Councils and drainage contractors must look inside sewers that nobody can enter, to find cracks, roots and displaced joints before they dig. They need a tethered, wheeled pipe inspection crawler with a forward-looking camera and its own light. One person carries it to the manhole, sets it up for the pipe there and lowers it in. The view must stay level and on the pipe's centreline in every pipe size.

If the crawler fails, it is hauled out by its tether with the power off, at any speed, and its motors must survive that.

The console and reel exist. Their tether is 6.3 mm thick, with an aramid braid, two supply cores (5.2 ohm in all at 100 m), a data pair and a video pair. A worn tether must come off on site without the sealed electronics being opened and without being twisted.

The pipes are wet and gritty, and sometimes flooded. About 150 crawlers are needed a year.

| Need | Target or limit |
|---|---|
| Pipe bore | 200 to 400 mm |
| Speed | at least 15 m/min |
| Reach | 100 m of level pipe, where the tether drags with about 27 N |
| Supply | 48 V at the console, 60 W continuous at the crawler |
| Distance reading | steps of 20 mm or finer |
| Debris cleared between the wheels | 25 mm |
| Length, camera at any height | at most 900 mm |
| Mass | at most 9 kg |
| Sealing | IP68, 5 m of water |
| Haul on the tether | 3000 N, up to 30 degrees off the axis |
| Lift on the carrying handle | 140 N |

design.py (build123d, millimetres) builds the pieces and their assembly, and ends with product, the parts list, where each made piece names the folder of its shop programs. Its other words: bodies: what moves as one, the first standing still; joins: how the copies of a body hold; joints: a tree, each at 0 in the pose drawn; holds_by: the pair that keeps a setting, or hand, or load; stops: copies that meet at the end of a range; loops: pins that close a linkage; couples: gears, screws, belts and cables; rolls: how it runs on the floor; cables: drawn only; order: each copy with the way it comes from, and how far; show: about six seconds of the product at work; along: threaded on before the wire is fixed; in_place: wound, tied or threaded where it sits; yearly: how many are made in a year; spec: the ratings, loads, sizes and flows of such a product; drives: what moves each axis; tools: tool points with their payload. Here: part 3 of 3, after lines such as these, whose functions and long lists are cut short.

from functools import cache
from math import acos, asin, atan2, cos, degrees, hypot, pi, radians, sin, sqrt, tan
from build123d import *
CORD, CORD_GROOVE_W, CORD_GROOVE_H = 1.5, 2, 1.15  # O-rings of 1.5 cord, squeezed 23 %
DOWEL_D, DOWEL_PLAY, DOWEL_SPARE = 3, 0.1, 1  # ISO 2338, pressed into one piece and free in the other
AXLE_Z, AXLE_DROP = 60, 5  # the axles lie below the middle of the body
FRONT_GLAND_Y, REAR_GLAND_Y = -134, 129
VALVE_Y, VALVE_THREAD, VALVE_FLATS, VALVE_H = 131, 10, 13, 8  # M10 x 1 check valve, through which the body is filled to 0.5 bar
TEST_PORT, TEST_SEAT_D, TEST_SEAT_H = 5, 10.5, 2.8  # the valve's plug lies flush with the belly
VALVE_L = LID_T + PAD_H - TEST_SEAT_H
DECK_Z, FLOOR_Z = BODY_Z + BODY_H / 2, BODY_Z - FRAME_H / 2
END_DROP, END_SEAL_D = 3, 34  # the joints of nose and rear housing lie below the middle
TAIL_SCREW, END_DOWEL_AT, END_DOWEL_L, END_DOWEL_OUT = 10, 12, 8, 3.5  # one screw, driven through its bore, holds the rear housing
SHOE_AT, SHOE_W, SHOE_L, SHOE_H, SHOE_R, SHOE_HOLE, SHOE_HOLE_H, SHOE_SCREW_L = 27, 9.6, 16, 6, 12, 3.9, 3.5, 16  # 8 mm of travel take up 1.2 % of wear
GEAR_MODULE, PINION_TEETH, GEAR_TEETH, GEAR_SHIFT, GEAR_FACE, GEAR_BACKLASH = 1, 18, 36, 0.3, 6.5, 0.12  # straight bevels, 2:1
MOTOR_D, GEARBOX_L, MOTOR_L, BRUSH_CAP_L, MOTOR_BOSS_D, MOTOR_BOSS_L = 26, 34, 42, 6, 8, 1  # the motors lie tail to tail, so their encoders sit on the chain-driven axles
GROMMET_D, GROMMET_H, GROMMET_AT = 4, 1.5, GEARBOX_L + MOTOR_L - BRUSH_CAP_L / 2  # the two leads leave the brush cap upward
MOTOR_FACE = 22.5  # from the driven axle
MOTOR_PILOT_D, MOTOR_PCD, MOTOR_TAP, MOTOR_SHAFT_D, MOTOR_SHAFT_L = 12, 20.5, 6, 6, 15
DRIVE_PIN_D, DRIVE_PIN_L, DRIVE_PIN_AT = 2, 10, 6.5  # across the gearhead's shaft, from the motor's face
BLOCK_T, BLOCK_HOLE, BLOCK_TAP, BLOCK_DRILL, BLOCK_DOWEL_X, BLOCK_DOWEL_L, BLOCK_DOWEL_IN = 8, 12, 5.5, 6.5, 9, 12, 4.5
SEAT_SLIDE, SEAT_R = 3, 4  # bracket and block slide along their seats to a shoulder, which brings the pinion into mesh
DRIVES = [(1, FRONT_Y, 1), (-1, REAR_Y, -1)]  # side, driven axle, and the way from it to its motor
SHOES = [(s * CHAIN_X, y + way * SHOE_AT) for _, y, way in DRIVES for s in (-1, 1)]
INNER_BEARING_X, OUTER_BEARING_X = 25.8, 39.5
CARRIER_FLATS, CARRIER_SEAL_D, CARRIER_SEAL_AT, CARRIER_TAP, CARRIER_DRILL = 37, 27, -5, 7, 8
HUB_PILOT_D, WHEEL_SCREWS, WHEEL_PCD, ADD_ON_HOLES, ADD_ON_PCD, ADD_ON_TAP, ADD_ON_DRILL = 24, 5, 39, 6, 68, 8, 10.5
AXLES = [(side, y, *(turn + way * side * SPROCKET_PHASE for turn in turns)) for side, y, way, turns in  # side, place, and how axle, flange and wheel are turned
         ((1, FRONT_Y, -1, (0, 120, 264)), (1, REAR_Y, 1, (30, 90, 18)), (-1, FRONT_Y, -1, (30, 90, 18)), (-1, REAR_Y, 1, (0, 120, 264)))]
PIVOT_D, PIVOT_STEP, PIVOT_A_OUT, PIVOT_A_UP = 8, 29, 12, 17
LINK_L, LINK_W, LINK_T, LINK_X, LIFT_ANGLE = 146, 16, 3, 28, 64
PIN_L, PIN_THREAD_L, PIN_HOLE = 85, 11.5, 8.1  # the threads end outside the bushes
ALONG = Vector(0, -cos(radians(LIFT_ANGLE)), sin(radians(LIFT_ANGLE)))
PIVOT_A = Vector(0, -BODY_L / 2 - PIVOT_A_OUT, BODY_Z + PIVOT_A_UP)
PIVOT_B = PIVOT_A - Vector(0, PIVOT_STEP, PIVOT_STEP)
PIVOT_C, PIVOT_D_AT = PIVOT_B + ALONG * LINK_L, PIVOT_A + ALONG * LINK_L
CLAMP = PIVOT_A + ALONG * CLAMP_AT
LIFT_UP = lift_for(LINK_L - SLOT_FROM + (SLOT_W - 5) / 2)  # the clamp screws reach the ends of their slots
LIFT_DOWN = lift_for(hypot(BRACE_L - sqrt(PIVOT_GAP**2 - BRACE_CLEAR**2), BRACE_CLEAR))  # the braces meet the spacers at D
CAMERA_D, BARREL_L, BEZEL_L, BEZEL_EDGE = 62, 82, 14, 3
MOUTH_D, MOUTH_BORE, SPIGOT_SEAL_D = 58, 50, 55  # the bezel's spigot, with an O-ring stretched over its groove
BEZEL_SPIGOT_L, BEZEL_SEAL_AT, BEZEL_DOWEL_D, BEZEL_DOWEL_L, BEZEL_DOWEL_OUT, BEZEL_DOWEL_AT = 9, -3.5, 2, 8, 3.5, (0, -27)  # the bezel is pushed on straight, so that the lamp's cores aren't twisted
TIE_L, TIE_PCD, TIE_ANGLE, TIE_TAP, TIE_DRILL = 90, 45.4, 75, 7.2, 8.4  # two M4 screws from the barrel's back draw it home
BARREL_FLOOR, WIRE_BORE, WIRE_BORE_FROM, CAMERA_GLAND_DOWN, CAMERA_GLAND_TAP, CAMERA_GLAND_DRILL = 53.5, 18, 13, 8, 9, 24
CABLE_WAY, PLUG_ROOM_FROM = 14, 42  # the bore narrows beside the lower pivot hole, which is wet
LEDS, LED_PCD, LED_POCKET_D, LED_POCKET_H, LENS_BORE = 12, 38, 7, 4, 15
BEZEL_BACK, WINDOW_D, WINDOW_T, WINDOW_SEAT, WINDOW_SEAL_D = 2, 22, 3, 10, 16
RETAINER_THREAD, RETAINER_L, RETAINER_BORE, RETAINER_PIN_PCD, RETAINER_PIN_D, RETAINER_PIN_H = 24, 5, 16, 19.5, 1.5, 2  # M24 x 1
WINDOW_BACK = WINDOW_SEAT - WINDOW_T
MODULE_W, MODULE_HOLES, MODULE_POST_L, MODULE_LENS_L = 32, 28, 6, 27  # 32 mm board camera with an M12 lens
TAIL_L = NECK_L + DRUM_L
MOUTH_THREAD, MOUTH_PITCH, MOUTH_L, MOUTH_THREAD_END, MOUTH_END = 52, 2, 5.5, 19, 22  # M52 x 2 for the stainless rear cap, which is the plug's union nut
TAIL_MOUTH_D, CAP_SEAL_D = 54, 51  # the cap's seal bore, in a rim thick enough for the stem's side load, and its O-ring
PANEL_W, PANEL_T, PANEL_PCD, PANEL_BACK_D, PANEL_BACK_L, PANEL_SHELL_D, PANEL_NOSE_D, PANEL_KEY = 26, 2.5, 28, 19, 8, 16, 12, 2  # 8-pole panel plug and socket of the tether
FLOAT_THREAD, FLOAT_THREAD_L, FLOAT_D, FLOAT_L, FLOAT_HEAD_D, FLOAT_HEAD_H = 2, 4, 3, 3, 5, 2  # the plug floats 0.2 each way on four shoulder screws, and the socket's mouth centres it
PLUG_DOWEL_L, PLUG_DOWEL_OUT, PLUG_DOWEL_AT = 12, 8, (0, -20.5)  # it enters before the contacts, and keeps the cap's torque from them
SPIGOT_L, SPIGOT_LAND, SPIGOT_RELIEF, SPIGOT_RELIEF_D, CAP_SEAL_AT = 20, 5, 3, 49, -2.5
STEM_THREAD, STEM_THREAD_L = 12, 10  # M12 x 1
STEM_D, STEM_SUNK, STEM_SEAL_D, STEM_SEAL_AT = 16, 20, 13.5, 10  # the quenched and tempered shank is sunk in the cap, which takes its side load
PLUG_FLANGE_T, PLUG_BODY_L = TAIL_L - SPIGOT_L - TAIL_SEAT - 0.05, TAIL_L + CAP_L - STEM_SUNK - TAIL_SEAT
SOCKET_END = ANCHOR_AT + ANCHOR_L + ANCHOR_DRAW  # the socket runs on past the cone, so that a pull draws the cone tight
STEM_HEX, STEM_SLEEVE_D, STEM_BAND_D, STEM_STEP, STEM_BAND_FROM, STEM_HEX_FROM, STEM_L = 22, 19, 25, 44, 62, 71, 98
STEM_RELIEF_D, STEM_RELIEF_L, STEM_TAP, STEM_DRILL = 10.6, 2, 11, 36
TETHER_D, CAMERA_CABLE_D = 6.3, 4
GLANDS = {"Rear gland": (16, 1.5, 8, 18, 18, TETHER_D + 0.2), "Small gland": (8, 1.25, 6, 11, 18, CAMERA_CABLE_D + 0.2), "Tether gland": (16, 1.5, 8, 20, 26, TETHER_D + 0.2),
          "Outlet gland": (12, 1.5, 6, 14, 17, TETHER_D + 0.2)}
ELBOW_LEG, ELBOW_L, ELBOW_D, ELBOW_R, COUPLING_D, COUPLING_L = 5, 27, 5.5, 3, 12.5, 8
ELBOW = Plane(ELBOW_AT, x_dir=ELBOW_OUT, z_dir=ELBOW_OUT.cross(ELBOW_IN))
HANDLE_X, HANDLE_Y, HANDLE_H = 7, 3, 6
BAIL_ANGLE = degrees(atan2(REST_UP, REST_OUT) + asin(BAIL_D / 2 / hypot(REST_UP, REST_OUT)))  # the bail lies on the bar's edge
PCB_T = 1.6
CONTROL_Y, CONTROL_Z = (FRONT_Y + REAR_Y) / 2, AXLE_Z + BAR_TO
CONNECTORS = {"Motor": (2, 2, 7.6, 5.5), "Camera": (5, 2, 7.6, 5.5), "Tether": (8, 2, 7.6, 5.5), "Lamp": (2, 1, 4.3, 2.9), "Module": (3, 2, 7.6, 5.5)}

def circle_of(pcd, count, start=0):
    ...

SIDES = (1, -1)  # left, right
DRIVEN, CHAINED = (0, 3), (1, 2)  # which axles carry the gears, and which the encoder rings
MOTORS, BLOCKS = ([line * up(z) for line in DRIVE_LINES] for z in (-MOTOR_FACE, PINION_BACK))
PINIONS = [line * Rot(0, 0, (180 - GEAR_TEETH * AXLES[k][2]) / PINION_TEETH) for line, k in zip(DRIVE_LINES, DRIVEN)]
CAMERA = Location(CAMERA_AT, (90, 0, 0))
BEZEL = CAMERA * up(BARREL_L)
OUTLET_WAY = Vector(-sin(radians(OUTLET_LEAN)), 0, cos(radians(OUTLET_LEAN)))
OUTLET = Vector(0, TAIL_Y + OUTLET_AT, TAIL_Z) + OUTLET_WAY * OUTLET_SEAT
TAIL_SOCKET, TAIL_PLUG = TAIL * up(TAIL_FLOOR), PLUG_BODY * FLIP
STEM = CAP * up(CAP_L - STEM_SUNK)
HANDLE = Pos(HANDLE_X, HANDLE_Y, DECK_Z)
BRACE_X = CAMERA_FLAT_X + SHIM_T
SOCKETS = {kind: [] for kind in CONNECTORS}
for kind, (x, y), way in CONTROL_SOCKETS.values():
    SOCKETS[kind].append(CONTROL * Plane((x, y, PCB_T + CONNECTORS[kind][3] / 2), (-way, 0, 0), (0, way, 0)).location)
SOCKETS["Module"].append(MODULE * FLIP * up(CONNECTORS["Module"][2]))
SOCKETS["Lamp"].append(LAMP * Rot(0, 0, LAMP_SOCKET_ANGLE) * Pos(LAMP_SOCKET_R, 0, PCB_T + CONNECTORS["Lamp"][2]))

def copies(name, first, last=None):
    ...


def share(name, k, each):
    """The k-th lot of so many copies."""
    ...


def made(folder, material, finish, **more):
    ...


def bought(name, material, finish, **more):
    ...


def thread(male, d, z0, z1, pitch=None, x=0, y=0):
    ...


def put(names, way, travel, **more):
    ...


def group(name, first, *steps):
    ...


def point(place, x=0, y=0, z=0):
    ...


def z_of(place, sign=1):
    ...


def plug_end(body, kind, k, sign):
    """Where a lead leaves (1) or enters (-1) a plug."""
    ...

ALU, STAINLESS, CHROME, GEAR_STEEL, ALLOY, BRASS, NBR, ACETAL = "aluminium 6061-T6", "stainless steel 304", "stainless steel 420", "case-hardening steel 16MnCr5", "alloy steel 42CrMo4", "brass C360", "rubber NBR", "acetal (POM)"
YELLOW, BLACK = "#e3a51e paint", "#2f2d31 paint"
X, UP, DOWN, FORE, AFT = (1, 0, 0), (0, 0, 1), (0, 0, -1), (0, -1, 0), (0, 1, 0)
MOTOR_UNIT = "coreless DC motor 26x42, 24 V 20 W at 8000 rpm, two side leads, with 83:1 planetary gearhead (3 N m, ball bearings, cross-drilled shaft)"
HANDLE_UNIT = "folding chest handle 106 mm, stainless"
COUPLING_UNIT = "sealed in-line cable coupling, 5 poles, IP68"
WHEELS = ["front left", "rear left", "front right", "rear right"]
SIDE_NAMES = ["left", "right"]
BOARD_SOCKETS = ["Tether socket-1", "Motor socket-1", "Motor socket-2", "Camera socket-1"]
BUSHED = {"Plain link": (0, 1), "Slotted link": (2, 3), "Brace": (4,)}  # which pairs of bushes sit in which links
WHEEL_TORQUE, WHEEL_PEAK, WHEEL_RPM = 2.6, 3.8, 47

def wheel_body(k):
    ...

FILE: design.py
def motor_steps(k):
    """The pinion's shim is chosen from the measured distance of the block's seat to the axle; the shaft is pressed into its bearing against a drift through the block's hole."""
    ahead, back, aside = z_of(MOTORS[k - 1]), z_of(MOTORS[k - 1], -1), list(Plane(MOTORS[k - 1]).x_dir * -SEAT_SLIDE)
    return [group(f"block {k}", f"Bearing block-{k}", put(f"Pinion shim-{k}", back, 8), put([f"Pinion inner ring-{k}", f"Pinion outer ring-{k}"], back, 8)),
            group(f"pinion {k}", f"Pinion shaft-{k}", put(f"Motor gear-{k}", ahead, 15), put(f"@block {k}", ahead, 8)),
            group(f"motor {k}", [f"Gearmotor-{k}", f"Motor shaft-{k}"], put(f"Drive pin-{k}", Plane(PINIONS[k - 1]).y_dir, 20), put(f"Motor bracket-{k}", ahead, 25), put(share("Motor screw", k, 4), ahead, 25),
                  put(f"@pinion {k}", ahead, 15)),
            {"put": [f"@motor {k}"], "path": [aside, [0, 0, -50]]}, put(f"Block dowel-{k}", UP, 20), put(share("Bracket screw", k, 4), UP, 20)]


def axle_steps(k):
    """Sleeve and encoder ring pass through the frame's bore with their cartridge; a gear and its shim are put on inside, and their screw is driven through the empty bore opposite."""
    side = AXLES[k - 1][0]
    out, inward = (side, 0, 0), (-side, 0, 0)
    driven = k - 1 in DRIVEN
    geared = [{"put": [f"{name}-{1 + k // 4}"], "path": [[-side * 8, 0, 0], [0, 0, -45]]} for name in ("Gear shim", "Axle gear")]
    inner = geared if driven else [put(f"Axle sleeve-{k - 1}", inward, 10), put(f"Encoder ring-{k - 1}", inward, 5)]
    stack = [*inner, put(f"Axle washer-{k}", inward, 5), put(f"Axle screw-{k}", inward, 14)]
    return [group(f"spindle {k}", f"Stub axle-{k}", put([f"Inner ring-{2 * k}", f"Outer ring-{2 * k}"], inward, 40), put(f"Bearing spacer-{k}", inward, 35),
                  put([f"Inner ring-{2 * k - 1}", f"Outer ring-{2 * k - 1}"], inward, 30)),
            group(f"cartridge {k}", f"Bearing carrier-{k}", put(f"@spindle {k}", inward, 50), put(f"Bearing shim-{k}", inward, 25), put(f"Circlip-{k}", inward, 25),
                  *[put(seal, out, 20) for seal in share("Lip seal", k, 2)], put(f"Carrier seal-{k}", inward, 30), put(f"Key-{k}", inward, 16), put(f"Sprocket-{k}", inward, 25), *([] if driven else stack)),
            put(f"@cartridge {k}", out, 40), put(share("Carrier screw", k, 4), out, 25), *(stack if driven else [])]


def shoe_steps(k):
    toward_middle = 20 if SHOES[k - 1][1] < CONTROL_Y else -20
    return [{"put": [f"Chain shoe-{k}"], "path": [[0, toward_middle, 0], [0, 0, 30]]}, put(f"Shoe screw-{k}", UP, 20)]


def wheel_steps(k):
    out = (AXLES[k - 1][0], 0, 0)
    return [put(f"Wheel flange-{k}", out, 20), put(f"Centre washer-{k}", out, 5), put(f"Centre screw-{k}", out, 15),
            group(f"wheel {k}", f"Hub-{k}", put(f"Tyre-{k}", out, 30)),  # the tyre is moulded on, not pushed on
            put(f"@wheel {k}", out, 35), put(share("Wheel screw", k, WHEEL_SCREWS), out, 20)]


def bushes(link, k):
    return [f"Pivot bush-{k + 2 * p}" for p in BUSHED[link]]


def lift_steps(k):
    out, inward = (SIDES[k - 1], 0, 0), (-SIDES[k - 1], 0, 0)
    at_pivots = lambda name, after=0: [f"{name}-{after + k + 2 * p}" for p in range(4)]
    return [*[group(f"{link} {k}", f"{link}-{k}", put(bushes(link, k), out, 5)) for link in BUSHED],
            put([f"Nose spacer-{k}", f"Nose spacer-{k + 2}", f"Camera spacer-{k}", f"Friction washer-{k + 8}"], out, 25), put(f"@Brace {k}", out, 25), put(at_pivots("Friction washer"), out, 20),
            put(f"Clamp shim-{k}", out, 10), put(f"@Plain link {k}", out, 20), put(f"@Slotted link {k}", out, 20), put(at_pivots("Friction washer", 10), out, 15), put(at_pivots("Disc spring"), out, 15),
            put(at_pivots("Pivot nut"), out, 15), put(f"Clamp washer-{k}", out, 5), put(f"Clamp screw-{k}", out, 20), put(f"Clamp nut-{k}", inward, 12)]


def plug_step(kind, k, travel=8):
    return put(f"{kind} plug-{k}", z_of(SOCKETS[kind][k - 1]), travel)


def camera_loop():
    """One upright turn of the camera cable, which ends in line with the camera's gland."""
    centre = Vector(point(CAMERA, 0, -CAMERA_GLAND_DOWN - LOOP_R, -LOOP_BACK))
    return [["camera", list(centre + Vector(LOOP_SHIFT * (1 - k / 4), -LOOP_R * sin(k * pi / 2), LOOP_R * cos(k * pi / 2))), [0, -cos(k * pi / 2), -sin(k * pi / 2)]] for k in range(5)]


def lamp_loop():
    """Two cores of the camera cable pass the camera's edge and lie in a bow round its lens, long enough to be plugged in with the bezel held off."""
    bow = [(radians(180 - 90 * k), BOW_FROM + BOW_RISE * k) for k in range(3)]
    return [["camera", point(CAMERA, -10, 0, BARREL_FLOOR + 3), [-1, 0, 0]], ["camera", point(CAMERA, -MODULE_W / 2 - 3, 0, BARREL_FLOOR + MODULE_POST_L + PCB_T), FORE],
            *[["camera", point(CAMERA, BOW_R * cos(a), BOW_R * sin(a), z), [sin(a), -0.1, -cos(a)]] for a, z in bow[1:]]]


LOOP_R, LOOP_BACK, LOOP_SHIFT, BOW_R, BOW_FROM, BOW_RISE = 13, 30, 18, 16, 66, 2
LEAD_Z, LOW_LEAD_Z = CONTROL_Z + PCB_T + CONNECTORS["Motor"][3] / 2, CONTROL_Z + 3  # at the plugs, and under the lid's pads
MOTOR_LEAD_Y = [y + way * (MOTOR_FACE + GROMMET_AT) for _, y, way in DRIVES]
REAR_GLAND_END, FRONT_GLAND_END = [0, REAR_GLAND_Y, DECK_Z - GLANDS["Rear gland"][2]], [0, FRONT_GLAND_Y, DECK_Z - GLANDS["Small gland"][2]]
SHEATH_END = point(CAMERA, 0, -CAMERA_GLAND_DOWN, GLANDS["Small gland"][2])

product = {
    "name": "Pipe inspection crawler",
    "yearly": 150,
    "pieces": {
        "Body frame": made("body_frame", ALU, YELLOW),
        "Top lid": made("top_lid", ALU, YELLOW),
        "Bottom lid": made("bottom_lid", ALU, YELLOW),
        "Handle bar": made("handle_bar", ALU, "aluminium"),
        "Motor bracket": made("motor_bracket", ALU, "aluminium"),
        "Bearing block": made("bearing_block", ALU, "aluminium"),
        "Pinion shaft": made("pinion_shaft", ALLOY, "blackened steel"),
        "Chain shoe": made("chain_shoe", ACETAL, "white plastic"),
        "Bearing carrier": made("bearing_carrier", ALU, "aluminium"),
        "Stub axle": made("stub_axle", CHROME, "stainless steel"),
        "Sprocket": made("sprocket", ALLOY, "blackened steel"),
        "Axle sleeve": made("axle_sleeve", STAINLESS, "stainless steel"),
        "Axle washer": made("axle_washer", STAINLESS, "stainless steel"),
        "Bearing spacer": made("bearing_spacer", STAINLESS, "stainless steel"),
        "Wheel flange": made("wheel_flange", STAINLESS, "stainless steel"),
        "Hub": made("hub", ALU, "aluminium"),
        "Tyre": made("tyre", "rubber NR", "black rubber"),
        "Nose block": made("nose_block", ALU, "aluminium"),
        "Plain link": made("plain_link", STAINLESS, BLACK),
        "Slotted link": made("slotted_link", STAINLESS, BLACK),
        "Brace": made("brace", STAINLESS, BLACK),
        "Pivot pin": made("pivot_pin", STAINLESS, "stainless steel", threads=[thread(True, PIVOT_D, s * (PIN_L / 2 - PIN_THREAD_L), s * PIN_L / 2) for s in SIDES]),
        "Camera spacer": made("camera_spacer", STAINLESS, "stainless steel"),
        "Camera barrel": made("camera_barrel", ALU, "aluminium"),
        "Bezel": made("bezel", ALU, "aluminium", threads=[thread(False, RETAINER_THREAD, BEZEL_BACK, WINDOW_BACK - 1, 1)]),
        "Window retainer": made("window_retainer", BRASS, "black paint", threads=[thread(True, RETAINER_THREAD, 0, RETAINER_L - 1, 1)]),
        "Rear housing": made("rear_housing", ALU, "aluminium", threads=[thread(False, MOUTH_THREAD, TAIL_L - MOUTH_L, TAIL_L - MOUTH_THREAD_END, MOUTH_PITCH)]),
        "Rear cap": made("rear_cap", CHROME, "stainless steel", threads=[thread(True, MOUTH_THREAD, -SPIGOT_L, -SPIGOT_LAND - SPIGOT_RELIEF, MOUTH_PITCH)]),
        "Plug body": made("plug_body", ALU, "aluminium", threads=[thread(False, STEM_THREAD, PLUG_BODY_L, SOCKET_END, 1)]),
        "Anchor cone": made("anchor_cone", STAINLESS, "stainless steel"),
        "Tether stem": made("tether_stem", CHROME, "stainless steel", threads=[thread(True, STEM_THREAD, -STEM_THREAD_L, -STEM_RELIEF_L, 1)]),
        "Control board": made("control_board", "FR4", "green"),
        "Lamp board": made("lamp_board", "FR4", "black"),
        "Gearmotor": bought(MOTOR_UNIT, "steel", "zinc steel", grams=215, threads=[thread(False, 3, 0, -MOTOR_TAP, None, x, y) for x, y in circle_of(MOTOR_PCD, 4, 45)]),
        "Motor shaft": bought(MOTOR_UNIT, "steel", "steel"),
        "Motor gear": bought("bevel pinion m1 z18 for 2:1, case-hardened, bore 6 with two flats", GEAR_STEEL, "blackened steel"),
        "Axle gear": bought("bevel gear m1 z36 for 2:1, case-hardened, bore 10 with keyway", GEAR_STEEL, "blackened steel"),
        "Chain": bought("roller chain ISO 606 04C, 76 links with connecting link", "steel", "blackened steel", grams=70),
        "Wear strip": bought("self-adhesive nylon wear strip 8x3, 160 long", "PA6", "white plastic"),
        "Key": bought("parallel key DIN 6885 AB 3x3x14", "steel C45", "steel"),
        "Circlip": bought("circlip DIN 472 24x1.2", "spring steel", "blackened steel", flexible=True),
        "Bearing shim": bought("shim washer DIN 988 17x24x0.2", "steel", "steel"),
        "Pinion shim": bought("shim washer DIN 988 10x16x0.5", "steel", "steel"),
        "Gear shim": bought("arbor shim 10x16x0.5 with keyway", "steel", "steel"),
        "Encoder ring": bought("ring magnet 28x15x3, bonded NdFeB, 12 poles round its rim", "magnet", "black paint", grams=8),
        "Inner ring": {"bought": "BEARING 6901"},  # sealed and greased (2RS); balls and seals aren't drawn
        "Outer ring": {"bought": "BEARING 6901"},
        "Pinion inner ring": {"bought": "BEARING 625"},
        "Pinion outer ring": {"bought": "BEARING 625"},
        "Lip seal": bought("double-lip pressure shaft seal 15x24x5 NBR, 5 bar", NBR, "black rubber"),
        "Lid seal": bought("O-ring 205x2 NBR", NBR, "black rubber"),
        **{name: {"bought": f"ORING {bore}x{CORD}"} for name, bore in (("Carrier seal", CARRIER_SEAL_D), ("End seal", END_SEAL_D), ("Spigot seal", SPIGOT_SEAL_D), ("Cap seal", CAP_SEAL_D),
                                                                      ("Window seal", WINDOW_SEAL_D), ("Stem seal", STEM_SEAL_D))},
        "Test plug": bought("sealing screw M5x6 with O-ring under its head", STAINLESS, "stainless steel", threads=[thread(True, TEST_PORT, 0, -6)]),
        "Fill valve": bought("check valve M10x1 with M5 port and O-ring, opens at 0.2 bar", STAINLESS, "stainless steel",
                             threads=[thread(True, VALVE_THREAD, 0, -VALVE_L, 1), thread(False, TEST_PORT, -VALVE_L, 2)]),
        "Bezel screw seal": bought("bonded seal M4, 4.5x7x1, stainless with NBR lip", STAINLESS, "stainless steel"),
        "Desiccant": bought("self-adhesive silica gel pack 5 g", "felt", "white", grams=5),  # beads in a fleece bag
        "Camera desiccant": bought("self-adhesive silica gel pack 1 g", "felt", "white", grams=1),
        "Tail socket": bought("square-flange panel socket with 19 mm spigot and lead-in, 8 poles 5 A, keyed, IP68 unmated", BRASS, "nickel", grams=22),
        "Tail plug": bought("square-flange panel plug, 8 poles 5 A, keyed, solder cups for 0.75 mm2", BRASS, "nickel", grams=20),
        "Float screw": bought("shoulder screw M2, shoulder 3x3", STAINLESS, "stainless steel", threads=[thread(True, FLOAT_THREAD, 0, -FLOAT_THREAD_L)]),
        "Handle plate": bought(HANDLE_UNIT, STAINLESS, "stainless steel", grams=60),
        "Handle bail": bought(HANDLE_UNIT, STAINLESS, "chrome", grams=38),
        **{name: bought(f"cable gland M{d}x{pitch}, IP68, nickel-plated brass", BRASS, "nickel", threads=[thread(True, d, 0, -length, pitch)]) for name, (d, pitch, length, *_) in GLANDS.items()},
        "Cable elbow": bought(COUPLING_UNIT, "PA6", "black plastic", grams=3),
        "Coupling ring": bought(COUPLING_UNIT, BRASS, "nickel", grams=5),
        "Window": bought("toughened glass window 22x3", "glass", "clear"),
        "LED": bought("white LED 5 mm, 3 V 20 mA", "PC", "clear"),
        "LED potting": bought("clear epoxy potting resin", "resin", "clear"),
        "Camera module": bought("board camera 32x32 with M12 lens and 3-pole header, 1080p AHD, 12 V 1.5 W", "FR4", "black plastic", grams=18),
        "Module post": bought("hexagon post M2x6, male and female", BRASS, "brass", threads=[thread(True, 2, 0, -4), thread(False, 2, MODULE_POST_L, MODULE_POST_L - 4.5)]),
        **{f"{kind} {part}": bought(f"JST {'PH' if pitch == 2 else 'SH'} {part}, {pins} poles, keyed", "PA6", "white plastic") for kind, (pins, pitch, *_) in CONNECTORS.items() for part in ("socket", "plug")
           if (kind, part) != ("Module", "socket")},
        "Friction washer": bought("acetal shim washer 8.2x16x0.5", ACETAL, "black plastic"),
        "Disc spring": bought("disc spring DIN 2093 B 16x8.2x0.6, free height 1.05, 410 N", "stainless spring steel 301", "stainless steel", flexible=True),
        "Pivot bush": bought("polymer plain bush 8x10x3", ACETAL, "black plastic"),
        "Nose spacer": bought("shim washer DIN 988 8x14x1.5", STAINLESS, "stainless steel"),

        "Clamp shim": bought("shim washer DIN 988 5x10x0.5", STAINLESS, "stainless steel"),
        "Centre washer": bought("heavy washer DIN 7349 M5, 5.3x15x2", STAINLESS, "stainless steel"),
        **{name: {"bought": size, "material": STAINLESS, "finish": "stainless steel"} for name, size in {
            "Lid screw": "ISO10642 M3x12", "Bar screw": "ISO10642 M3x12", "Bracket screw": "ISO10642 M3x8", "Motor screw": "ISO10642 M3x8", "Axle screw": "ISO10642 M4x12",
            "Handle screw": "ISO7380 M3x6", "End screw": "ISO7380 M5x20", "Shoe screw": f"ISO4026 M4x{SHOE_SCREW_L}",
            "Carrier screw": "ISO4762 M3x10", "Board screw": "ISO4762 M3x6", "Panel screw": "ISO4762 M3x8", "Wheel screw": "ISO4762 M4x10", "Bezel screw": f"ISO4762 M4x{TIE_L}",
            "Centre screw": "ISO4762 M5x10", "Clamp screw": "ISO4762 M5x16", "Lamp screw": "ISO4762 M2x6", "Module screw": "ISO4762 M2x5",
            "End dowel": f"ISO2338 {DOWEL_D}x{END_DOWEL_L}", "Block dowel": f"ISO2338 {DOWEL_D}x{BLOCK_DOWEL_L}", "Plug dowel": f"ISO2338 {DOWEL_D}x{PLUG_DOWEL_L}",
            "Bezel dowel": f"ISO2338 {BEZEL_DOWEL_D}x{BEZEL_DOWEL_L}", "Pivot nut": "ISO7040 M8", "Clamp nut": "ISO7040 M5", "Clamp washer": "ISO7089 M5"}.items()},
        "Drive pin": {"bought": f"ISO2338 {DRIVE_PIN_D}x{DRIVE_PIN_L}"},
        "Tail screw": bought(f"ISO4762 M{TAIL_SCREW}x20", "stainless steel A4-80", "stainless steel"),  # it alone carries the haul into the body
    },
    "bodies": {
        "frame": ["Body frame-1"],
        **{name: wheel_body(k) for k, name in enumerate(WHEELS, 1)},
        **{f"{side} motor": [f"{name}-{k}" for name in ("Motor shaft", "Drive pin", "Pinion shaft", "Motor gear", "Pinion inner ring")] for k, side in enumerate(SIDE_NAMES, 1)},
        **{f"{side} link": [f"Plain link-{k}", *bushes("Plain link", k)] for k, side in enumerate(SIDE_NAMES, 1)},
        **{f"{side} slotted link": [f"Slotted link-{k}", *bushes("Slotted link", k)] for k, side in enumerate(SIDE_NAMES, 1)},
        **{f"{side} brace": [f"{name}-{k}" for name in ("Brace", "Clamp shim", "Clamp washer", "Clamp screw", "Clamp nut")] + bushes("Brace", k) for k, side in enumerate(SIDE_NAMES, 1)},
        "camera": ["Camera barrel-1", "Bezel-1", "Spigot seal-1", "Window seal-1", "Window-1", "Window retainer-1", "Lamp board-1", "Camera module-1", "Small gland-2", "Module plug-1", "Lamp socket-1", "Lamp plug-1",
                   "Bezel dowel-1", "Test plug-2", "Camera desiccant-1", *copies("Bezel screw", 1, 2), *copies("Bezel screw seal", 1, 2),
                   *copies("LED", 1, LEDS), *copies("LED potting", 1, LEDS), *copies("Lamp screw", 1, 3), *copies("Module post", 1, 4), *copies("Module screw", 1, 4),
                   *copies("Pivot pin", 3, 4), *copies("Pivot nut", 5, 8), *copies("Disc spring", 5, 8), *copies("Camera spacer", 1, 2), *copies("Friction washer", 5, 10), *copies("Friction washer", 15, 18)],
        "handle": ["Handle bail-1"],
    },
    "joins": [
        *[[f"Tyre-{k}", f"Hub-{k}", "overmould"] for k in range(1, 5)],
        *[[f"Lip seal-{k}", f"Bearing carrier-{(k + 1) // 2}", "press"] for k in range(1, 9)],
        *[[f"Inner ring-{k}", f"Stub axle-{(k + 1) // 2}", "press"] for k in range(1, 9)],
        *[[f"{piece}-{k}", f"{seat}-{k}", "press"] for piece, seat in (("Pinion inner ring", "Pinion shaft"), ("Pinion outer ring", "Bearing block"), ("Block dowel", "Bearing block")) for k in (1, 2)],
        *[[pin, seat, "press"] for pin, seat in zip(copies("End dowel", 1, 3) + ["Plug dowel-1", "Bezel dowel-1"], ["Nose block-1"] + 3 * ["Rear housing-1"] + ["Camera barrel-1"])],
        *[[f"{piece}-{k}", f"{seat}-{k}", "glue"] for piece, seat in (("Motor gear", "Pinion shaft"), ("Drive pin", "Motor shaft"), ("Encoder ring", "Axle sleeve")) for k in (1, 2)],  # retaining compound takes up their play
        *[[f"Chain shoe-{k}", f"Shoe screw-{k}", "press"] for k in range(1, 5)],  # snug on the thread's crests, so that it stays on over a slack strand
        *[[f"LED-{k}", "Lamp board-1", "solder"] for k in range(1, LEDS + 1)],
        *[[f"LED potting-{k}", other, "glue"] for k in range(1, LEDS + 1) for other in ("Bezel-1", f"LED-{k}")],
        *[[bush, f"{link}-{k}", "press"] for link in BUSHED for k in (1, 2) for bush in bushes(link, k)],
        ["Anchor cone-1", "Plug body-1", "glue"],  # potted with the tether's braid, which lies between them and isn't drawn
        # thread locker on what turns or is twisted; all other screws, the glands and the rear cap go into the aluminium with isolating paste
        *[[f"{screw}-{k}", f"Stub axle-{k}", "glue"] for screw in ("Axle screw", "Centre screw") for k in range(1, 5)],
        *[[screw, f"Wheel flange-{k}", "glue"] for k in range(1, 5) for screw in share("Wheel screw", k, WHEEL_SCREWS)],
        *[[screw, "Body frame-1", "glue"] for screw in copies("Shoe screw", 1, 4)],
        ["Tether stem-1", "Plug body-1", "glue"], ["Fill valve-1", "Bottom lid-1", "glue"],
        *[[name, "Bottom lid-1", "glue"] for name in ("Desiccant-1", *copies("Wear strip", 1, 2))], ["Camera desiccant-1", "Camera barrel-1", "glue"],
        *[[socket, "Control board-1", "solder"] for socket in BOARD_SOCKETS], ["Lamp socket-1", "Lamp board-1", "solder"],
        *[[socket.replace("socket", "plug"), socket, "press"] for socket in BOARD_SOCKETS + ["Lamp socket-1"]], ["Module plug-1", "Camera module-1", "press"],  # held by their friction ramps
    ],
    "joints": [
        *[{"name": f"{name} wheel", "type": "hinge", "on": "frame", "moves": name, "at": [side * OUTER_BEARING_X, y, AXLE_Z], "axis": X} for name, (side, y, *_) in zip(WHEELS, AXLES)],
        *[{"name": f"{side} motor", "type": "hinge", "on": "frame", "moves": f"{side} motor", "at": point(place), "axis": AFT} for side, place in zip(SIDE_NAMES, MOTORS)],
        {"name": "lift", "type": "hinge", "on": "frame", "moves": "right link", "at": list(PIVOT_B - Vector(LINK_X, 0, 0)), "axis": [-1, 0, 0], "range": [LIFT_DOWN, LIFT_UP],
         "holds_by": ["Clamp washer-2", "Slotted link-2"]},  # the two M5 screws clamp the braces to the slotted links
        {"name": "camera pivot", "type": "hinge", "on": "right link", "moves": "camera", "at": list(PIVOT_C - Vector(LINK_X, 0, 0)), "axis": X},
        {"name": "left link pivot", "type": "hinge", "on": "frame", "moves": "left link", "at": list(PIVOT_B + Vector(LINK_X, 0, 0)), "axis": X},
        *[{"name": f"{name} slotted pivot", "type": "hinge", "on": "frame", "moves": f"{name} slotted link", "at": list(PIVOT_A + Vector(side * LINK_X, 0, 0)), "axis": X} for name, side in zip(SIDE_NAMES, SIDES)],
        *[{"name": f"{name} brace pivot", "type": "hinge", "on": "camera", "moves": f"{name} brace", "at": list(PIVOT_C + Vector(side * BRACE_X, 0, 0)), "axis": X} for name, side in zip(SIDE_NAMES, SIDES)],
        {"name": "handle", "type": "hinge", "on": "frame", "moves": "handle", "at": point(HANDLE, z=HANDLE_H), "axis": AFT, "range": [0, 90 - BAIL_ANGLE], "holds_by": "hand"},
    ],
    "loops": [
        {"between": ["left link", "camera"], "at": list(PIVOT_C + Vector(LINK_X, 0, 0)), "axis": X},
        *[{"between": [f"{name} slotted link", "camera"], "at": list(PIVOT_D_AT + Vector(side * LINK_X, 0, 0)), "axis": X} for name, side in zip(SIDE_NAMES, SIDES)],
        *[{"between": [f"{name} slotted link", f"{name} brace"], "type": "slot", "at": list(CLAMP + Vector(side * LINK_X, 0, 0)), "axis": X, "along": list(ALONG)} for name, side in zip(SIDE_NAMES, SIDES)],
    ],
    "stops": [
        {"joint": "lift", "at": LIFT_UP, "between": ["Clamp screw-2", "Slotted link-2"]},
        {"joint": "lift", "at": LIFT_DOWN, "between": ["Brace-2", "Camera spacer-2"]},
        {"joint": "handle", "at": 0, "between": ["Handle bail-1", "Handle bar-1"]},
        {"joint": "handle", "at": 90 - BAIL_ANGLE, "between": ["Handle bail-1", "Handle plate-1"]},
    ],
    "couples": [
        {"follows": "left motor", "drive": "front left wheel", "ratio": GEAR_TEETH / PINION_TEETH, "between": ["Motor gear-1", "Axle gear-1"]},
        {"follows": "right motor", "drive": "rear right wheel", "ratio": GEAR_TEETH / PINION_TEETH, "between": ["Motor gear-2", "Axle gear-2"]},
        {"follows": "rear left wheel", "drive": "front left wheel", "between": ["Sprocket-2", "Sprocket-1"], "belt": "Chain-1"},
        {"follows": "front right wheel", "drive": "rear right wheel", "between": ["Sprocket-3", "Sprocket-4"], "belt": "Chain-2"},
    ],
    "drives": [{"joint": joint, "by": [f"Gearmotor-{k}", f"Motor shaft-{k}"], "rated": WHEEL_TORQUE, "peak": WHEEL_PEAK, "speed": 6 * WHEEL_RPM} for k, joint in ((1, "front left wheel"), (2, "rear right wheel"))],
    "rolls": {"along": FORE, "wheels": [[f"{name} wheel", f"Tyre-{k}"] for k, name in enumerate(WHEELS, 1)]},
    "tools": [{"on": "Bezel-1", "at": point(BEZEL, z=BEZEL_L), "payload_kg": 0}],
    # Rails. 48 V from the console's 6.7 A supply, which its latching stop button cuts, through the tether's two 0.75 mm2 cores (5.2 ohm at 100 m) and doubled
    # contacts in the tail's connector, the jumper and the tether plug to the control board's 2.5 A fuse: 1.3 A at 41 V at rated load, 2.1 A at 37 V at most.
    # 24 V, 3 A at most from the board's converter, which runs down to 28 V: two DRV8871 bridges, each limited to 1.4 A, drive the gearmotors through a changeover
    # relay and the two-core motor leads, and brake them by shorting. The controller holds the wheels to 47 rpm, and stops a motor that stays at its limit for 10 s.
    # The relay drops without power, or if the wheels are dragged past 48 rpm, and lays each motor on a 10 ohm 3 W resistor (1.6 A for a moment from 8000 rpm). So a
    # crawler that is hauled out feeds nothing back, and its tyres slide, at 40 to 80 N, before the rotors pass 3200 rpm. 12 V, 0.21 A through a 0.5 A fuse and the
    # camera cable feeds the camera (0.13 A, three cores) and the LEDs (0.08 A, two cores, over the dimmer). 3.3 V, 60 mA feeds the controller, the tilt and pressure
    # sensors, the two Hall sensors that lie under the board over the encoder rings, the video driver and the RS-485 transceiver. That bears 70 V, behind surge diodes
    # and series resistors: the 48 V return stands 5.5 V over the console's ground at full load, and 24 V for 50 us at switching on. The video leaves balanced, behind
    # capacitors, on the tether's own video pair.
    "cables": [
        {"d": TETHER_D, "finish": "black rubber", "through": [  # tether: 48 V, RS-485 and video pairs, aramid braid; 50 or 100 m long
            ["frame", [-42, 470, 44], [0.6, -0.8, 0.2]], ["frame", point(STEM, z=STEM_L + GLANDS["Tether gland"][4]), FORE], ["frame", point(TAIL_PLUG, z=-PANEL_BACK_L), FORE]]},
        {"d": TETHER_D, "finish": "black rubber", "through": [  # jumper, 8 x 0.25 mm2; its contacts pass the glands before they go into their plug
            ["frame", list(Vector(point(TAIL_SOCKET, z=-PANEL_BACK_L)) - OUTLET_WAY * 3), FORE],
            ["frame", list(OUTLET - OUTLET_WAY * GLANDS["Outlet gland"][2]), list(OUTLET_WAY)], ["frame", list(OUTLET + OUTLET_WAY * GLANDS["Outlet gland"][4]), list(OUTLET_WAY)],
            ["frame", [-35, 142, 103], [0.25, -0.6, 0.75]], ["frame", [-13, 132, 126], [1, -0.25, 0]],
            ["frame", [0, REAR_GLAND_Y, DECK_Z + GLANDS["Rear gland"][4]], DOWN], ["frame", REAR_GLAND_END, DOWN]]},
        {"d": 1.5, "finish": "grey plastic", "through": [  # the jumper's cores, with a loop in the rear bay that lets the top lid be lifted and unplugged
            ["frame", REAR_GLAND_END, DOWN], ["frame", [-12, 132, 67], DOWN], ["frame", [0, 133, 55], X], ["frame", [12, 132, 67], UP], ["frame", [12, 130, 78], UP],
            ["frame", [10, 123, LOW_LEAD_Z], [-0.4, -1, 0]], plug_end("frame", "Tether", 0, -1)]},
        *[{"d": 1.5, "finish": "red plastic", "through": [["frame", [0, y, AXLE_Z + MOTOR_D / 2 + GROMMET_H], UP], ["frame", [0, y, LEAD_Z - 5], UP], ["frame", [0, y - way * 5, LEAD_Z], [0, -way, 0]], plug_end("frame", "Motor", k, -1)]}
          for k, (y, (_, _, way)) in enumerate(zip(MOTOR_LEAD_Y, DRIVES))],
        {"d": 1.5, "finish": "grey plastic", "through": [  # the camera cable's cores, with a loop over the board that lets the top lid be lifted and unplugged
            plug_end("frame", "Camera", 0, 1), ["frame", [8, -82, LEAD_Z], AFT], ["frame", [0, -74, LEAD_Z], [-1, 0, 0]], ["frame", [-8, -82, LEAD_Z], FORE], ["frame", [-3, -116, LOW_LEAD_Z], [0.2, -1, 0]],
            ["frame", [0, FRONT_GLAND_Y + 5, LOW_LEAD_Z], FORE], ["frame", FRONT_GLAND_END, UP]]},
        {"d": CAMERA_CABLE_D, "finish": "black rubber", "through": [["frame", FRONT_GLAND_END, UP], ["frame", [0, FRONT_GLAND_Y, DECK_Z + 16], UP], ["frame", point(ELBOW.location, y=-ELBOW_LEG), list(ELBOW.y_dir)]]},
        {"d": CAMERA_CABLE_D, "finish": "black rubber", "through": [
            ["frame", point(ELBOW.location, ELBOW_L), list(ELBOW.x_dir)], ["frame", [28, -134, 160], [-0.15, -0.85, 0.5]], *camera_loop(),
            ["camera", SHEATH_END, FORE]]},
        {"d": 1.5, "finish": "grey plastic", "through": [["camera", SHEATH_END, FORE], ["camera", point(CAMERA, 1, -CAMERA_GLAND_DOWN / 2, CAMERA_GLAND_DRILL + 2), [0, -1, 0.25]], plug_end("camera", "Module", 0, -1)]},
        {"d": 1, "finish": "red plastic", "through": [
            ["camera", SHEATH_END, FORE], ["camera", point(CAMERA, -1, -CAMERA_GLAND_DOWN / 2, CAMERA_GLAND_DRILL + 2), [0, -1, 0.25]], ["camera", point(CAMERA, -2, -1, PLUG_ROOM_FROM + 3), [-0.6, -1, 0]],
            *lamp_loop(), plug_end("camera", "Lamp", 0, -1)]},
    ],
    "order": [
        {"put": ["Body frame-1"]},
        group("nose", "Nose block-1", put(["End dowel-1", "End seal-1"], AFT, 8), put(copies("Pivot pin", 1, 2), X, 80)), put("@nose", FORE, 15), put(copies("End screw", 1, 4), AFT, 25),
        group("tail", "Rear housing-1", put([*copies("End dowel", 2, 3), "End seal-2"], FORE, 8), put("Plug dowel-1", AFT, 40)), put("@tail", AFT, 15), put("Tail screw-1", AFT, 100),
        put("Tail socket-1", AFT, 55), put(copies("Panel screw", 1, 4), AFT, 55), put("Outlet gland-1", OUTLET_WAY, 12),
        *axle_steps(1), *axle_steps(4), *motor_steps(1), *motor_steps(2), *axle_steps(2), *axle_steps(3),
        {"put": copies("Chain", 1, 2), "in_place": "wound"},  # laid round the sprockets, and closed where the slack strand hangs below the frame
        *[step for k in range(1, 5) for step in shoe_steps(k)],
        group("bottom", "Bottom lid-1", put(["Fill valve-1", "Desiccant-1", *copies("Wear strip", 1, 2)], UP, 10), put("Test plug-1", DOWN, 12)),
        put("Lid seal-2", DOWN, 10), put("@bottom", DOWN, 30), put(copies("Lid screw", 13, 24), DOWN, 20),
        group("control board", "Control board-1", put(BOARD_SOCKETS, UP, 10)), put("@control board", UP, 20), put(copies("Board screw", 1, 4), UP, 15),
        plug_step("Motor", 1), plug_step("Motor", 2), plug_step("Tether", 1), plug_step("Camera", 1),
        group("top", "Top lid-1", put(["Rear gland-1", "Small gland-1"], UP, 12)), put("Lid seal-1", UP, 10), put("@top", UP, 20), put(copies("Lid screw", 1, 12), UP, 40),
        put(["Handle plate-1", "Handle bail-1"], UP, 30), put(copies("Handle screw", 1, 3), UP, 25), put("Handle bar-1", (-1, 0, 0), 40), put(copies("Bar screw", 1, 2), UP, 20),
        group("lamp", "Lamp board-1", put("Lamp socket-1", AFT, 8), put(copies("LED", 1, LEDS), FORE, 10), plug_step("Lamp", 1)),
        group("bezel", "Bezel-1", put("Window seal-1", AFT, 30), put("Window-1", AFT, 30), put("Window retainer-1", AFT, 25), put("@lamp", AFT, 30), put(copies("Lamp screw", 1, 3), AFT, 25),
              {"put": copies("LED potting", 1, LEDS), "in_place": "poured"}, put("Spigot seal-1", AFT, 15)),
        group("module", "Camera module-1", plug_step("Module", 1)),
        group("camera", "Camera barrel-1", put("Small gland-2", AFT, 12), put([*copies("Module post", 1, 4), "Bezel dowel-1"], FORE, 40), put("@module", FORE, 45), put(copies("Module screw", 1, 4), FORE, 35),
              put("Camera desiccant-1", FORE, 35), put("@bezel", FORE, 25), put(copies("Bezel screw seal", 1, 2), AFT, 5), put(copies("Bezel screw", 1, 2), AFT, 95), put("Test plug-2", AFT, 12),
              put(copies("Pivot pin", 3, 4), X, 80)),
        put("@camera", FORE, 30), *lift_steps(1), *lift_steps(2),
        {"put": ["Cable elbow-1", *copies("Coupling ring", 1, 2)], "from": UP, "travel": 30},  # its halves come on their cables and are screwed together
        *[step for k in range(1, 5) for step in wheel_steps(k)],
        group("stem", "Tether stem-1", put("Stem seal-1", FORE, 25), put("Tether gland-1", AFT, 15)), group("cap", "Rear cap-1", put("Cap seal-1", FORE, 22)),
        group("tether end", "Plug body-1", put("Anchor cone-1", FORE, 45), put("Tail plug-1", FORE, 12), put(copies("Float screw", 1, 4), FORE, 15), put("@cap", AFT, 50), put("@stem", AFT, 35)),
        put("@tether end", AFT, 45),  # the plug goes in straight, and only the cap turns
    ],
    "show": [{"move": {"lift": -52}, "seconds": 1.2}, {"light": True, "seconds": 0.4}, {"move": {"roll": 380}, "seconds": 2, "steady": True}, {"move": {"lift": 0}, "seconds": 1.2},
             {"move": {"roll": 0}, "seconds": 1.6, "steady": True}],
    "spec": {"grams": 7000, "volts": 48, "watts": 60, "ip": 68,  # the mass is an estimate
             "loads": [{"on": "Handle bail-1", "newtons": 140, "way": UP}, {"on": "Plug body-1", "newtons": 3000, "way": AFT},  # carried by the handle; hauled out by the tether
                       {"on": "Tether stem-1", "newtons": 1500, "way": UP, "at": point(STEM, z=STEM_L + GLANDS["Tether gland"][4])}]},  # what that haul gives across the stem at 30 degrees
}
